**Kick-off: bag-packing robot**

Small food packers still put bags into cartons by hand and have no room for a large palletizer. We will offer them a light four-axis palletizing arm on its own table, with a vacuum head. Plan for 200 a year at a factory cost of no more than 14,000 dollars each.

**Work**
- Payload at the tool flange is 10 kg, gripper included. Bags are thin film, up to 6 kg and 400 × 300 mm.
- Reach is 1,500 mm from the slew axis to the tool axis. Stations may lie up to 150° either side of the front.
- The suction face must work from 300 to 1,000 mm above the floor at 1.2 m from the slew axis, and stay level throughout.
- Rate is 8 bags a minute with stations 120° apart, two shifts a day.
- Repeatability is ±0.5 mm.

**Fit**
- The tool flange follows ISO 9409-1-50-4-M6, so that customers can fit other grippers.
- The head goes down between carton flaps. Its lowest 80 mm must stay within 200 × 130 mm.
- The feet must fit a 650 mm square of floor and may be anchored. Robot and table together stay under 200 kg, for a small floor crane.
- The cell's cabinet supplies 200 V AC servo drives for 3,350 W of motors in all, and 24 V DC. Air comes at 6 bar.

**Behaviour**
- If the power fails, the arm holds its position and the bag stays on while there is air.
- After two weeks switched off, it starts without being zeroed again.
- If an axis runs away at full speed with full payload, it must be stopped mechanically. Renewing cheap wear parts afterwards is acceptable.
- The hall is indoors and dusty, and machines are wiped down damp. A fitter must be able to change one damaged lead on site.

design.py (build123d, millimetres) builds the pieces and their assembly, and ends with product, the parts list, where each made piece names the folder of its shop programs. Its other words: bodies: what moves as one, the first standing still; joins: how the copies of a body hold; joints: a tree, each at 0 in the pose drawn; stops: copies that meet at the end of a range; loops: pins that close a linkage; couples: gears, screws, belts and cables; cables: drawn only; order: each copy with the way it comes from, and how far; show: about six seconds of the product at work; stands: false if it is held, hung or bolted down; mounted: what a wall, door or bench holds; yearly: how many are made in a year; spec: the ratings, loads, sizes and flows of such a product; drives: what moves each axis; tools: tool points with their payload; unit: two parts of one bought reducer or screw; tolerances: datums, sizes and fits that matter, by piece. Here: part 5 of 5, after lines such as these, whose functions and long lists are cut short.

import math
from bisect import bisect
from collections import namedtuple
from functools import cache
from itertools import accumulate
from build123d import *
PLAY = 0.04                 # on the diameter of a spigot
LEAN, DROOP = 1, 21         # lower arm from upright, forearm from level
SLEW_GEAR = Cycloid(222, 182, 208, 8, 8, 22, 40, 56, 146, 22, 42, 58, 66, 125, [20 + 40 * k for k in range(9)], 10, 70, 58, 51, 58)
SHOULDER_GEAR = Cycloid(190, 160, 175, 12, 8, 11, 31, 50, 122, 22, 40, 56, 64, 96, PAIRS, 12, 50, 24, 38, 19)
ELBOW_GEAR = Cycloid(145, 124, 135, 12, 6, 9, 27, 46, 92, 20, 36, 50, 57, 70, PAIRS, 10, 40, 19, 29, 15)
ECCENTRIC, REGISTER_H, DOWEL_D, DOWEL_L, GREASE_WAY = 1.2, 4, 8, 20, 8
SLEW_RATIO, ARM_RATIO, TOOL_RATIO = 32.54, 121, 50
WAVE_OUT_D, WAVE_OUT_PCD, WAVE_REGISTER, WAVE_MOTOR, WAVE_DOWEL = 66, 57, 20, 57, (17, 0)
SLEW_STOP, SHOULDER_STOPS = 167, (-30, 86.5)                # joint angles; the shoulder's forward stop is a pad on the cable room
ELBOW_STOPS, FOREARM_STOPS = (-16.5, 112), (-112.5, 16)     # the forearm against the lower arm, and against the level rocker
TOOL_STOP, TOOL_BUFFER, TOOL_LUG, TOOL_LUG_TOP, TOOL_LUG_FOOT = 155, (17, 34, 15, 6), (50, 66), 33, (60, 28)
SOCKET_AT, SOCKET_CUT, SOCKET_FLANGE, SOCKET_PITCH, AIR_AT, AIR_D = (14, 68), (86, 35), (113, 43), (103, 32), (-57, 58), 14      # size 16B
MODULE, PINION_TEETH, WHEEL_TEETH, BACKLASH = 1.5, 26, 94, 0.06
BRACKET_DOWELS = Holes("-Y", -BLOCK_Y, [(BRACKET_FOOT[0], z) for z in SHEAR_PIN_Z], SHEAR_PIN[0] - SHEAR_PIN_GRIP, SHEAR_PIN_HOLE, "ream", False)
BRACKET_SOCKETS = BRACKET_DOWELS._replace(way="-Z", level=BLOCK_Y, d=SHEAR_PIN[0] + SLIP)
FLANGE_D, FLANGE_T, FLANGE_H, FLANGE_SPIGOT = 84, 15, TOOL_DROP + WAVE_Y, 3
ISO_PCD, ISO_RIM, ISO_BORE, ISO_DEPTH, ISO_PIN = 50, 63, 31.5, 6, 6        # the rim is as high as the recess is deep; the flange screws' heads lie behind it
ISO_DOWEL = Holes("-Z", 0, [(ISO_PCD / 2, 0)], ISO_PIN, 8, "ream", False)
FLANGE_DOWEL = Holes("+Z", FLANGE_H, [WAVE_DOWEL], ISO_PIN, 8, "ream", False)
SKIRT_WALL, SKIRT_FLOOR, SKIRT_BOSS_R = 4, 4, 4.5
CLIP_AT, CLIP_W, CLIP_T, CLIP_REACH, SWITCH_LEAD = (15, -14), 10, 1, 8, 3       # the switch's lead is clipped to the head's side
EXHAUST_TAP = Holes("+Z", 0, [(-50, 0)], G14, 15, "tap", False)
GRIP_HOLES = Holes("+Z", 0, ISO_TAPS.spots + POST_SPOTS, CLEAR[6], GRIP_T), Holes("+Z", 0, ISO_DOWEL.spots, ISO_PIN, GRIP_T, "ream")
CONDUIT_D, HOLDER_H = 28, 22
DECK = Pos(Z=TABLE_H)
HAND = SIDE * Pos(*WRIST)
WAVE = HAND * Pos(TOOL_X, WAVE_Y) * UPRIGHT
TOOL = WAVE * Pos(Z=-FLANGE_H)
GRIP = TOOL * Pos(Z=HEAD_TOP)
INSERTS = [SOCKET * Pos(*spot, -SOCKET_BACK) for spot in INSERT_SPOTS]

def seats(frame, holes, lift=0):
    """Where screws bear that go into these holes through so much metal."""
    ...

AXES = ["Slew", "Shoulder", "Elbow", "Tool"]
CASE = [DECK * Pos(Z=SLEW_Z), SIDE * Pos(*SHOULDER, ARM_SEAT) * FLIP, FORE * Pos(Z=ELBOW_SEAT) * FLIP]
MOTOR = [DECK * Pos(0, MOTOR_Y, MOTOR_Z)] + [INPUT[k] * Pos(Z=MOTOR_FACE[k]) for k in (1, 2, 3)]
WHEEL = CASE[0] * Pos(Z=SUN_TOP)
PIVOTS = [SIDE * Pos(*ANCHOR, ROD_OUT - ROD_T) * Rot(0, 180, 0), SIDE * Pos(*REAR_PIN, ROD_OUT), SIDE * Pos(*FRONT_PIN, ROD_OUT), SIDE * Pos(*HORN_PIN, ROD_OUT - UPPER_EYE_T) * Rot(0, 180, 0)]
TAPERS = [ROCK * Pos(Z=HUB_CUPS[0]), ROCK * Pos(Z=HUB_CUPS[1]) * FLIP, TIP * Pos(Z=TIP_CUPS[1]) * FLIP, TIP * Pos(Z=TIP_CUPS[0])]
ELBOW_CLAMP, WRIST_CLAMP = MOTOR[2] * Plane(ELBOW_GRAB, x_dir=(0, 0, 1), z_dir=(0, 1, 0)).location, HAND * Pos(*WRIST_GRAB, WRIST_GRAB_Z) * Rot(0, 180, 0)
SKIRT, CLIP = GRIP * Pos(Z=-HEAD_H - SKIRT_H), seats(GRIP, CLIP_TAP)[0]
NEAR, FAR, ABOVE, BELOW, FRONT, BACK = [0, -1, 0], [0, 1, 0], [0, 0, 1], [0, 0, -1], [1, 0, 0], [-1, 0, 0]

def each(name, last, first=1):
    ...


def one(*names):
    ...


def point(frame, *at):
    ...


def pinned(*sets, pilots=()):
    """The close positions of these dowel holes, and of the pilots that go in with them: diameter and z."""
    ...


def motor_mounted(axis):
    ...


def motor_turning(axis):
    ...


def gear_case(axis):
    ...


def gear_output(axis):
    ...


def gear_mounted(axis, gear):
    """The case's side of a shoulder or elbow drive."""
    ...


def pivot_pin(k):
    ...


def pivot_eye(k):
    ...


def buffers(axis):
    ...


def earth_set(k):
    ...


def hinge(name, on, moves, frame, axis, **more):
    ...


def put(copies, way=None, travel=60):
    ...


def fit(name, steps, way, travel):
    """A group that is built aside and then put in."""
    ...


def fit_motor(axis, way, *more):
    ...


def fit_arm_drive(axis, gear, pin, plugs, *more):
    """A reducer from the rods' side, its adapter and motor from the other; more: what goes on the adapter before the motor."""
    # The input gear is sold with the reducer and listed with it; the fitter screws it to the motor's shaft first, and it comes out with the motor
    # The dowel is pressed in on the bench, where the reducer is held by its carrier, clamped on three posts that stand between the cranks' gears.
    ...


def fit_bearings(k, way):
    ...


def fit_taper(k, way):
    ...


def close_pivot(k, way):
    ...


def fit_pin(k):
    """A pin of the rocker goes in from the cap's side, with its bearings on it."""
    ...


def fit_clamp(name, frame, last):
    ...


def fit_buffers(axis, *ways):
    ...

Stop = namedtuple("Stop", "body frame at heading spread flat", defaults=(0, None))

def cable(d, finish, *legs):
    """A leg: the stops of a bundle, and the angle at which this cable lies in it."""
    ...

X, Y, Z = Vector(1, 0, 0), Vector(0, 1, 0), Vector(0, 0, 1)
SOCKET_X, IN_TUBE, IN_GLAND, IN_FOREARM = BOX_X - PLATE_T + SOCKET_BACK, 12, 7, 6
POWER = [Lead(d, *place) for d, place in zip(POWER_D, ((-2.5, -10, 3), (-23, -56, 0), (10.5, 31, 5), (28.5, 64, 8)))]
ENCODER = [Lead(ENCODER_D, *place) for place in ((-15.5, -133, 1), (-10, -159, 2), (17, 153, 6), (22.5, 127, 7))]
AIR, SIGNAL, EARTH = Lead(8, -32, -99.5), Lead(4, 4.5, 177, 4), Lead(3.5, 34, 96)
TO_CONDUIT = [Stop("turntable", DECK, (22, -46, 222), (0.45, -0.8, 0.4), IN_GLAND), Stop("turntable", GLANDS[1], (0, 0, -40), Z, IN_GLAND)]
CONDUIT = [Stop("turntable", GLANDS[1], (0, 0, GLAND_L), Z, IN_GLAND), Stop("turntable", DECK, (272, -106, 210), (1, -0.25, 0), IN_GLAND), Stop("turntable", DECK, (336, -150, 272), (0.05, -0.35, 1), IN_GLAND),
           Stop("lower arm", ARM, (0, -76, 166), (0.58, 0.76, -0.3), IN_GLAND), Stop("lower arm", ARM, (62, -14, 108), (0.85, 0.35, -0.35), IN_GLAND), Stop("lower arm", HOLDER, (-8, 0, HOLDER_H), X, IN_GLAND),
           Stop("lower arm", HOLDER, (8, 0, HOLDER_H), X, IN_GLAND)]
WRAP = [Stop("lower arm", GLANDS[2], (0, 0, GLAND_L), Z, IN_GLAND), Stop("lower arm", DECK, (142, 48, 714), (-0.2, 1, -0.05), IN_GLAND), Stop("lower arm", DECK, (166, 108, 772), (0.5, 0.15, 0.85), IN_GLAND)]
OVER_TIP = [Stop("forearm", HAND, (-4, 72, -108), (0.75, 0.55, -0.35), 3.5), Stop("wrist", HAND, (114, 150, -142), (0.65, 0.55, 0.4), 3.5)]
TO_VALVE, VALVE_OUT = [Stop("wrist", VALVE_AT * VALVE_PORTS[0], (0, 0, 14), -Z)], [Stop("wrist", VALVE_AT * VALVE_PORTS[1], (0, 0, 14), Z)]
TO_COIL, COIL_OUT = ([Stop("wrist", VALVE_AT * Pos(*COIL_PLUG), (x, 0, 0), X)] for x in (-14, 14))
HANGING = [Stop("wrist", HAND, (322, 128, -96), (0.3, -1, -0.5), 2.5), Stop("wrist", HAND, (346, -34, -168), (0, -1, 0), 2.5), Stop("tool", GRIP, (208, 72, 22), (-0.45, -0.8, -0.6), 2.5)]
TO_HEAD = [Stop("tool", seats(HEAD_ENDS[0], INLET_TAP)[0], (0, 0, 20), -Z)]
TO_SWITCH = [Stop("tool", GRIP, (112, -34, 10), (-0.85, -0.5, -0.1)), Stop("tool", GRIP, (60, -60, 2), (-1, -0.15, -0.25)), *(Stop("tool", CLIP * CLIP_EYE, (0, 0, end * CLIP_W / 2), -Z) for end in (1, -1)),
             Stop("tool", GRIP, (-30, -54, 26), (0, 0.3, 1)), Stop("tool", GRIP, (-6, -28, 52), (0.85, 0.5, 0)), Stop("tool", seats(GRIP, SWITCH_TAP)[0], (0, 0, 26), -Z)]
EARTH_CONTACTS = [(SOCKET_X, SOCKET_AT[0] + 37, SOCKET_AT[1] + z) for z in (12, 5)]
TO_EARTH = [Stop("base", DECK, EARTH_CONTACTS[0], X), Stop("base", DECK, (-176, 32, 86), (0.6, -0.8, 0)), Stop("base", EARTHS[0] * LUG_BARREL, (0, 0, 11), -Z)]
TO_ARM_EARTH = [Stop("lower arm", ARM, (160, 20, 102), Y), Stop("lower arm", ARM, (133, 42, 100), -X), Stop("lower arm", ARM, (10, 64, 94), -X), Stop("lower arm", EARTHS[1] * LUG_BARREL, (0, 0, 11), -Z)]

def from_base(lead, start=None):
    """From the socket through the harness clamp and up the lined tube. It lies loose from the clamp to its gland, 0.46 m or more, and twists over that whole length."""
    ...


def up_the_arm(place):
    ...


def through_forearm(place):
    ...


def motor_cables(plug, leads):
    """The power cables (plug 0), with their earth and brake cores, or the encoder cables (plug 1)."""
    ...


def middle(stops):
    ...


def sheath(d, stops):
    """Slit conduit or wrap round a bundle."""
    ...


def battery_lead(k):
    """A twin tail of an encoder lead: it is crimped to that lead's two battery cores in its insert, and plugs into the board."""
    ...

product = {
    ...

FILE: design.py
    "bodies": {
        "base": one("Base", "Table top"),
        "turntable": [*one("Turntable", "Tube seal", "Slew case seal", "Cable cover", "Rating plate-2", "Anchor bracket", "Guide ring-1", "Stop dog", "Dog screw", "Wheel bearing outer ring"), *gear_case("Slew"), *each("Slew case screw", SLEW_GEAR.count), *motor_mounted("Slew"),
                      *gear_mounted("Shoulder", SHOULDER_GEAR), *each("Grease plug", 4), *each("Cover screw", 6), *each("Gland", 2), *each("Bracket dowel", 2), *each("Bracket screw", 6), *pivot_eye(1), *buffers("Slew")],
        "slew input": one("Slew input gear", "Centre wheel", "Wheel bearing inner ring") + each("Wheel screw", 8),
        "slew rotor": motor_turning("Slew") + one("Slew pinion", "End disc-1", "End screw-1"),
        "shoulder rotor": motor_turning("Shoulder") + one("Shoulder input gear", "Shoulder input screw"),
        "lower arm": [*one("Lower arm", "Stub shaft", "Shoulder face seal", "Elbow face seal", "Stub O-ring", "Gland-3", "Grease plug-7", "Grease plug-8", "Conduit holder", "Holder screw", "Hub spacer", "End disc-2", "End screw-2"), *gear_output("Shoulder"), *gear_output("Elbow"),
                      *each("Carrier dowel", 3, 2), *each("Hub washer", 6), *each("Hub screw", 6), *each("Stub screw", 6), *each("Bearing cone", 2), "Stop buffer-1", *buffers("Shoulder"), *earth_set(2)],
        "elbow rotor": motor_turning("Elbow") + one("Elbow input gear", "Elbow input screw"),
        "forearm": [*one("Forearm", "Blanking plug", "Tip ring", "Clamp stay", "Elbow clamp"), *each("Stay screw", 2), *each("Lead clamp screw", 2),
                    *gear_mounted("Elbow", ELBOW_GEAR), *each("Grease plug", 6, 5), *each("Gland", 5, 4), *each("Bearing cup", 4, 3), *each("Pivot seal", 3, 2), *each("Hub cap screw", 8, 5)],
        "rocker": [*one("Rocker", "Hub cap", "Pivot seal-1", "Stop buffer-2", "Guide ring-2"), *each("Bearing cup", 2), *each("Hub cap screw", 4), *pivot_eye(2), *pivot_eye(3)],
        "rear rod": one("Rear rod") + pivot_pin(1) + pivot_pin(2),
        "upper rod": one("Upper rod") + each("Rod eye", 2) + pivot_pin(3) + pivot_pin(4),
        "wrist": [*one("Wrist", "Tool buffer", "Tool buffer screw", "Wrist shaft", "Tip spacer", "Wrist clamp", "Ear spacer", "End disc-3", "End screw-3", "Circular spline", "Tool case seal", "Tool adapter", "Valve stand", "Valve", "Valve coil"), *each("Bearing cone", 4, 3),
                  *each("Tool adapter screw", 6), *motor_mounted("Tool"), *pivot_eye(4), *each("Stand screw", 2), *each("Valve screw", 2), *each("Lead clamp screw", 4, 3)],
        "tool rotor": motor_turning("Tool") + one("Wave generator", "Tool input screw"),
        "tool": [*one("Tool flange", "Flange O-ring", "Flexspline", "Gripper plate", "Vacuum head", "Inlet cap", "End cap", "Ejector", "Inlet O-ring", "Air fitting", "Silencer", "Vacuum switch", "Skirt", "Lip"), *each("Flange screw", 8),
                 *each("Flange dowel", 2), *each("Gripper screw", 4), *each("Gripper post", 4), *each("Post screw", 4), *each("Bonded seal", 4), *each("Head screw", 4), *each("End cap screw", 8),
                 *one("Ejector O-ring", "Filter", "Grid", "Lead clip", "Clip screw"), *each("Skirt screw", 4), *each("Grid screw", 4)],
    },

    "joins": [
        *[[leg, other, "weld"] for k, leg in enumerate(each("Table leg", 4)) for other in ["Table top-1", f"Table sole-{k + 1}", *(f"Table rail-{n % 4 + first}" for n in (k, k - 1) for first in (1, 5))]],
        *[[rail, "Table top-1", "weld"] for rail in each("Table rail", 8, 5)],
        *[[eye, "Upper rod-1", "weld"] for eye in each("Rod eye", 2)],
        *[[standoff, "Hatch lid-1", "press"] for standoff in each("Standoff", 4)],
        *[[*one(*pair), "press"] for pair in (("Tube seal", "Turntable"), ("Pivot seal-1", "Rocker"), ("Pivot seal-2", "Forearm"), ("Pivot seal-3", "Tip ring"), ("Carrier dowel-1", "Slew carrier"),
                                              ("Carrier dowel-2", "Shoulder carrier"), ("Carrier dowel-3", "Elbow carrier"), ("Bracket dowel-1", "Turntable"), ("Bracket dowel-2", "Turntable"),
                                              ("Flange dowel-1", "Tool flange"), ("Flange dowel-2", "Tool flange"), ("Foot dowel-1", "Table top"), ("Foot dowel-2", "Table top"),
                                              ("Tube liner", "Cable tube"), ("Wheel bearing inner ring", "Centre wheel"), ("Stop buffer-1", "Lower arm"), ("Stop buffer-2", "Rocker"),
                                              ("Guide ring-1", "Anchor bracket"), ("Guide ring-2", "Rocker"))],
        *[[*one(*pair), "glue"] for pair in (("Rating plate-1", "Base"), ("Rating plate-2", "Cable cover"), ("Lip", "Skirt"))],
    ],
    # A buffered stop lies just beyond every limit. A crash at full speed squashes its buffer to half at most, and that is then renewed.
    #   Slew: 205 J squash a buffer by 18 with 23 kN. The dog's nose takes 15 kN and swings by 30, so the arm runs on 12 degrees against 2.2 kN m at most; the reducer bears 2.45 in a crash.
    #   Shoulder: 190 J, with rotor and weight, put 28 kN on the lower arm's tail and 125 MPa into its gusset. The arm runs on 6.5 degrees, and stands before it meets the rear rod's end.
    #   The rocker's buffer stops the forearm 14 degrees before the upper rod's dead centre and 7 before the tool motor. 28 J and the elbow's rated torque then put 10 kN at most on the rear rod,
    #   whose spherical bearings bear 56, and 2.3 kN m on the bracket's foot: without friction 47 kN on the upper dowel, which is 235 MPa of shear.
    #   Tool: 6.5 J and the rated torque squash the buffer by 5 with 3.4 kN, which put some 60 MPa into the wrist's knob.
    "joints": [
        hinge("slew", "base", "turntable", CASE[0], ABOVE, range=[-165, 165]),
        hinge("shoulder", "turntable", "lower arm", CASE[1], FAR, range=[-29, 86]),
        hinge("elbow", "lower arm", "forearm", CASE[2], NEAR, range=[-15, 110], after={"shoulder": 75}),
        hinge("wrist pivot", "forearm", "wrist", HAND, NEAR),
        hinge("tool", "wrist", "tool", WAVE, ABOVE, range=[-153, 153]),
        hinge("rocker pivot", "lower arm", "rocker", TAPERS[0], NEAR),
        hinge("rear rod pivot", "turntable", "rear rod", PIVOTS[0], NEAR),
        hinge("upper rod pivot", "rocker", "upper rod", PIVOTS[2], NEAR),
        hinge("slew input", "turntable", "slew input", WHEEL, ABOVE),
        hinge("slew rotor", "turntable", "slew rotor", MOTOR[0], ABOVE),
        hinge("shoulder rotor", "turntable", "shoulder rotor", MOTOR[1], FAR),
        hinge("elbow rotor", "forearm", "elbow rotor", MOTOR[2], NEAR),
        hinge("tool rotor", "wrist", "tool rotor", MOTOR[3], ABOVE),
    ],
    "stops": [{"joint": joint, "at": at, "between": one(*pair)} for joint, at, *pair in (
        ("slew", SLEW_STOP, "Stop dog", "Base"), ("slew", -SLEW_STOP, "Stop dog", "Base"), ("shoulder", SHOULDER_STOPS[1], "Shoulder buffer-1", "Turntable"), ("shoulder", SHOULDER_STOPS[0], "Shoulder buffer-2", "Turntable"),
        *(("elbow", at, "Stop buffer-1", "Forearm") for at in ELBOW_STOPS), *(("tool", at, "Tool buffer", "Tool flange") for at in (-TOOL_STOP, TOOL_STOP)))],
    "loops": [{"between": ["rear rod", "rocker"], "at": point(PIVOTS[1], 0, 0, 0), "axis": NEAR}, {"between": ["upper rod", "wrist"], "at": point(PIVOTS[3], 0, 0, 0), "axis": NEAR}],
    "couples": [
        {"follows": "slew input", "drive": "slew", "ratio": -SLEW_RATIO, "between": one("Slew input gear", "Slew carrier"), "unit": True},
        {"follows": "slew rotor", "drive": "slew input", "ratio": -WHEEL_TEETH / PINION_TEETH, "between": one("Slew pinion", "Centre wheel")},
        {"follows": "shoulder rotor", "drive": "shoulder", "ratio": ARM_RATIO, "between": one("Shoulder input gear", "Shoulder crank"), "unit": True},
        {"follows": "elbow rotor", "drive": "elbow", "ratio": -ARM_RATIO, "between": one("Elbow input gear", "Elbow crank"), "unit": True},
        {"follows": "tool rotor", "drive": "tool", "ratio": -TOOL_RATIO, "between": one("Wave generator", "Flexspline"), "unit": True},
    ],
    # Motors: 5.7, 5.7, 2.4 and 0.64 N m rated, three times that at peak, 3000 rpm at most. Through 117.6, 121, 121 and 50 to 1 they give 540, 555, 230 and 24 N m; the reducers' ratings limit the first three.
    # With 10 kg at full reach, the shoulder holds 377 and asks 700 when speeding up, the elbow 130 (the rods take the wrist's moment) and 245; the slew asks 570.
    "drives": [{"joint": axis.lower(), "by": one(f"{axis} stator", f"{axis} rotor"), "rated": rated, "peak": peak, "speed": speed, "brake": True}
               for axis, (rated, peak, speed) in zip(AXES, ((490, 1225, 148), (412, 1029, 148), (167, 412, 150), (24, 69, 360)))],
    "tools": [{"on": "Tool flange-1", "at": point(TOOL, 0, 0, 0), "payload_kg": 10}],
    # Supply, from the cabinet through the socket; its safety relay (stop button, gate switch) cuts the four drives and drops the brakes.
    #   200 V three-phase from four servo drives: slew and shoulder 6 A rated, 18 A peak (cable 9, 1.5 mm2); elbow 4 A, 12 A (cable 7, 1 mm2); tool 1.6 A, 5 A (cable 6, 0.5 mm2).
    #   24 V 3 A from the cabinet's supply: the brakes (0.8, 0.8, 0.5, 0.3 A), each on its drive's brake output, by two cores of the power cable;
    #   the valve (0.13 A, a digital output) and the vacuum switch (0.02 A, a digital input), by the signal cable 4.
    #   5 V 0.2 A from each drive: its absolute encoder, by a cable 5. 3.4 V from the battery board's two 3.6 V cells keeps the encoders' turns, by a twin lead to each encoder cable's insert and on through two of its cores, also with the hood off.
    #   Earth: from the socket's earth contact to the base and to the lower arm, each by a lead of 2.5 mm2 and a screw of its own; to each motor, and so to the link that carries it, by a core of its power cable;
    #   to the cable cover and the connector plate by their screws, whose seats are left bare.
    #   Air at 6 bar: union, tube 8, valve, hose 8, ejector, silencer. The valve is powered to let go, so the load stays on when the power fails.
    #   The vacuum switch frees the move at 0.5 bar of vacuum: 600 N on the skirt's window, where 7 kg in the fastest swing ask 330.
    #   The bag's film lies on the grid and spans only its holes, with 0.09 N/mm. The filter behind it comes out with the grid's four screws.
    # All leads that pass the slew axis are torsion cable for 360 degrees a metre.
    "cables": [
        *motor_cables(0, POWER), *motor_cables(1, ENCODER),
        cable(AIR.d, "#e8e0c0 plastic", from_base(AIR, (SOCKET_X + 2, *AIR_AT)), up_the_arm(5), through_forearm(2), (OVER_TIP + TO_VALVE, 0)),
        cable(SIGNAL.d, "grey rubber", from_base(SIGNAL), up_the_arm(2), through_forearm(3), (OVER_TIP + TO_COIL, 180)),
        sheath(CONDUIT_D, CONDUIT), sheath(23, WRAP), sheath(13, VALVE_OUT + HANGING),
        cable(AIR.d, "white plastic", (VALVE_OUT + HANGING + TO_HEAD, 0)),
        cable(SWITCH_LEAD, "black rubber", (COIL_OUT + HANGING + TO_SWITCH, 180)),
        *[battery_lead(k) for k in range(4)],
        cable(EARTH.d, "#a8c020 plastic", (TO_EARTH, 0)),
        cable(EARTH.d, "#a8c020 plastic", ([Stop("base", DECK, EARTH_CONTACTS[1], X)], 0), from_base(EARTH, (-184, 56, 68)), middle(TO_CONDUIT + CONDUIT + TO_ARM_EARTH)),
    ],
    # Screws go in with threadlocker, grease plugs and pipe threads with thread sealant; lid, cover, connector plate and the head's caps and skirt lie on a non-setting sealant, not drawn
    # Each lead is a finished length, and is drawn in by a cord from its motor down to the base, so that its motor plug passes no hole. Its insert, 14 across, passes all the other leads
    # in the glands' tapped holes and in the liner, and is clipped into the socket before the connector plate is screwed on. One lead is changed on its own in the same way.
    # Clamps, covers and split glands are shut round the leads afterwards, and the drives are filled with grease last
    # Grease goes in on a reducer's motor side, and out behind its carrier: by the base's drain plug, the plug in the lower arm's hub, and that in its head.
    "order": [
        put(each("Table sole", 4)), put(each("Table leg", 4), ABOVE), *[put(each("Table rail", last, last - 2)[::2], ABOVE, 480) for last in (3, 4, 7, 8)], put("Table top", ABOVE), put(each("Foot dowel", 2), ABOVE),
        *fit("slew unit", [
            put("Turntable"), put("Tube seal", BELOW, 90), *fit("stop dog", [put("Stop dog"), *fit_buffers("Slew", FAR, NEAR)], FRONT, 70), put("Dog screw", FRONT),
            *fit("slew reducer", [put(gear_case("Slew") + gear_output("Slew") + one("Slew input gear", "Slew input bearing")), put("Slew case seal", ABOVE), put("Slew face seal", BELOW), put("Carrier dowel-1", BELOW),
                                  put("Centre wheel", ABOVE), put(each("Wheel screw", 8), ABOVE), put(one("Wheel bearing inner ring", "Wheel bearing outer ring"), ABOVE)], BELOW, 90),
            put(each("Slew case screw", SLEW_GEAR.count), BELOW),
            *fit("base", [put("Base"), put("Drain plug", FAR), put("Rating plate-1", NEAR), *[put(copy, BACK, 110) for copy in earth_set(1)]], BELOW, 120),
            put(each("Deck screw", 9), BELOW, 80), *fit("cable tube", [put("Cable tube"), put("Tube O-ring", ABOVE, 120), put("Tube liner", ABOVE, 130)], BELOW, 160), put(each("Tube screw", 4), BELOW)], ABOVE, 60),
        put(each("Foot bolt", 4), BELOW, 100), *[{"put": each(name, last, last - 1), "path": [[0, 0, 60], [0, side, 0]]} for name in ("Foot washer", "Foot nut") for last, side in ((2, 150), (4, -150))],
        put(each("Grease plug", 2), ABOVE, 130), put("Gland-1", FAR), put("Gland-2", FRONT),
        *fit_motor("Slew", ABOVE, put("Slew pinion", BELOW), put("End disc-1", BELOW), put("End screw-1", BELOW)),
        *fit_arm_drive("Shoulder", SHOULDER_GEAR, "Carrier dowel-2", each("Grease plug", 4, 3)),
        *fit("lower arm", [put("Lower arm"), put("Gland-3", FAR), put("Grease plug-7", NEAR, 80), put("Grease plug-8", point(Rot(0, LEAN, 0), 1, 0, 0)), put("Stop buffer-1", FAR),
                           *fit_buffers("Shoulder", *(point(Rot(0, LEAN, 0), 0, 0, way) for way in (-1, 1))), *[put(copy, NEAR, 80) for copy in earth_set(2)],
                           {"put": one("Conduit holder"), "path": [point(Rot(0, LEAN, 0), 0, 0, -110), [0, -80, 0]]}, put("Holder screw", FAR)], NEAR, 100),
        put(each("Hub washer", 6), NEAR, 100), put(each("Hub screw", 6), NEAR, 100),
        *fit("forearm", [
            put("Forearm"), *fit_arm_drive("Elbow", ELBOW_GEAR, "Carrier dowel-3", each("Grease plug", 6, 5), put("Clamp stay", FAR), put(each("Stay screw", 2), FAR, 140)),
            put(each("Gland", 5, 4) + one("Blanking plug"), FAR),
            put("Pivot seal-2", NEAR), fit_taper(3, FAR), put("Tip spacer", FAR), fit_taper(4, FAR),
            *fit("tip ring", [put("Tip ring"), put("Pivot seal-3", FAR)], FAR, 40), put(each("Hub cap screw", 8, 5), FAR), put("Ear spacer", FAR)], FAR, 100),
        *fit("stub shaft", [put("Stub shaft"), put("Stub O-ring", FAR)], NEAR, 80), put(each("Stub screw", 6), NEAR, 120),
        *fit("wrist", [
            # The wave generator, too, is screwed to its motor's shaft first
            put("Wrist"), put("Tool buffer", FRONT), put("Tool buffer screw", FRONT), *fit_bearings(4, FAR), put(one("Circular spline", "Flexspline", "Wave generator"), ABOVE, 220), put("Tool case seal", ABOVE, 190),
            put("Tool adapter", ABOVE, 190), put(each("Tool adapter screw", 6), ABOVE, 200),
            *fit_motor("Tool", ABOVE), put("Tool input screw", BELOW),
            *fit("flange", [put("Tool flange"), put("Flange O-ring", ABOVE), put("Flange dowel-1", ABOVE), put("Flange dowel-2", BELOW)], BELOW, 40), put(each("Flange screw", 8), BELOW)], FRONT, 100),
        put("Wrist shaft", NEAR, 140), put("End disc-3", FAR), put("End screw-3", FAR),
        put(each("Bracket dowel", 2), NEAR), *fit("bracket", [put("Anchor bracket"), put("Guide ring-1", NEAR), *fit_bearings(1, FAR)], NEAR, 100), put(each("Bracket screw", 6), NEAR, 90),
        put(["Rod pin-1", "Rod pin-4"], NEAR), put("Rear rod", NEAR),
        *fit("upper rod", [put("Upper rod"), put("Rod eye-1", point(Rot(0, DROOP, 0), -1, 0, 0), 30), put("Rod eye-2", point(Rot(0, DROOP, 0), 1, 0, 0), 30)], NEAR, 60),
        *close_pivot(1, FAR), *close_pivot(4, FAR),
        *fit("rocker", [put("Rocker"), put("Pivot seal-1", FAR), put("Stop buffer-2", FAR), put("Guide ring-2", FAR), fit_taper(1, NEAR), put("Hub spacer", NEAR), fit_taper(2, NEAR)], NEAR, 130),
        put("End disc-2", NEAR), put("End screw-2", NEAR), put("Hub cap", NEAR), put(each("Hub cap screw", 4), NEAR), *fit_pin(2), *fit_pin(3),
        *fit("connector plate", [put("Connector plate"), put(one("Socket", "Hood"), BACK), put(each("Socket screw", 4), BACK, 120), put("Air union", BACK), put("Union nut", FRONT),
                                 put(each("Lead insert", len(INSERTS)), FRONT, 30)], BACK, 40),
        put(each("Plate screw", 6), BACK, 120), {"put": one("Harness clamp"), "path": [[0, 0, -3], [10, 0, 0], [0, 0, -60]]}, put(each("Clamp screw", 2), BELOW),
        {"group": "hatch", "steps": [put("Hatch lid"), put(each("Standoff", 4), ABOVE), put("Battery board", BELOW), put(each("Board screw", 4), BELOW)]},
        {"put": ["@hatch"], "path": [[0, 0, 27], [-80, 0, 0]]}, put(each("Hatch screw", 4), ABOVE, 20),
        *fit_clamp("Elbow clamp", ELBOW_CLAMP, 2), *fit_clamp("Wrist clamp", WRIST_CLAMP, 4),
        put("Cable cover", NEAR), put(each("Cover screw", 6), NEAR), put("Rating plate-2", NEAR),
        *fit("valve", [put("Valve stand"), put(one("Valve", "Valve coil"), ABOVE), put(each("Valve screw", 2), BELOW, 30)], FRONT, 120), put(each("Stand screw", 2), FRONT),
        *fit("gripper frame", [put("Gripper plate"), put(each("Gripper post", 4), BELOW), put(each("Post screw", 4), ABOVE)], BELOW, 40), put(each("Gripper screw", 4), BELOW, 100),
        *fit("head", [put("Vacuum head"), *fit("ejector", [put("Ejector"), put("Ejector O-ring", FRONT)], FRONT, 130),
                      put("Inlet O-ring", FRONT), put("Inlet cap", FRONT), put("End cap", BACK), put(each("End cap screw", 4), FRONT), put(each("End cap screw", 8, 5), BACK),
                      put("Air fitting", FRONT), put(one("Silencer", "Vacuum switch"), ABOVE), put("Lead clip", NEAR), put("Clip screw", NEAR),
                      put("Skirt", BELOW), put(each("Skirt screw", 4), ABOVE, 80), put("Lip", BELOW)], BELOW, 60),
        put(each("Bonded seal", 4), BELOW, 110), put(each("Head screw", 4), BELOW, 140), put("Filter", BELOW), put("Grid", BELOW), put(each("Grid screw", 4), BELOW),
    ],
    "show": [
        {"move": {"slew": 0, "shoulder": 42, "elbow": 12, "tool": 0}, "seconds": 1},            # down to the bag
        {"move": {"slew": 0, "shoulder": 5, "elbow": 5, "tool": 0}, "seconds": 0.8},            # lift
        {"move": {"slew": 165, "shoulder": 15, "elbow": 20, "tool": -60}, "seconds": 1.5},     # swing to the carton
        {"move": {"slew": 165, "shoulder": 65, "elbow": 55, "tool": -90}, "seconds": 1},       # set down
        {"move": {"slew": 165, "shoulder": 15, "elbow": 20, "tool": -90}, "seconds": 0.9},
        {"move": {"slew": 0, "shoulder": 0, "elbow": 0, "tool": 0}, "seconds": 1.5},
    ],
    # Each pair of dowel holes is reamed in one set-up, the gripper plate's hole with its spigot, and the flange's from a zero that is probed on the turned pilot.
    "tolerances": {"Turntable": pinned(BRACKET_DOWELS), "Anchor bracket": pinned(BRACKET_SOCKETS), "Gripper plate": pinned(GRIP_HOLES[1], pilots=[(ISO_BORE - PLAY, REGISTER_H / 2)]),
                   "Tool flange": pinned(ISO_DOWEL, FLANGE_DOWEL, pilots=[(ISO_BORE, ISO_DEPTH / 2), (WAVE_REGISTER - PLAY, FLANGE_H + FLANGE_SPIGOT / 2)])},
    "stands": False,
    "mounted": each("Table sole", 4),       # each by an M12 anchor in the floor
    "spec": {"grams": 158000, "volts": 200, "watts": 3350, "mates": [["Tool flange-1", "PCD 50"]],
             "flows": [{"of": "air", "in": point(SKIRT, 0, 0, SKIRT_FLOOR / 2), "out": point(seats(GRIP, EXHAUST_TAP)[0], 0, 0, 4), "bore": 2}]},
}
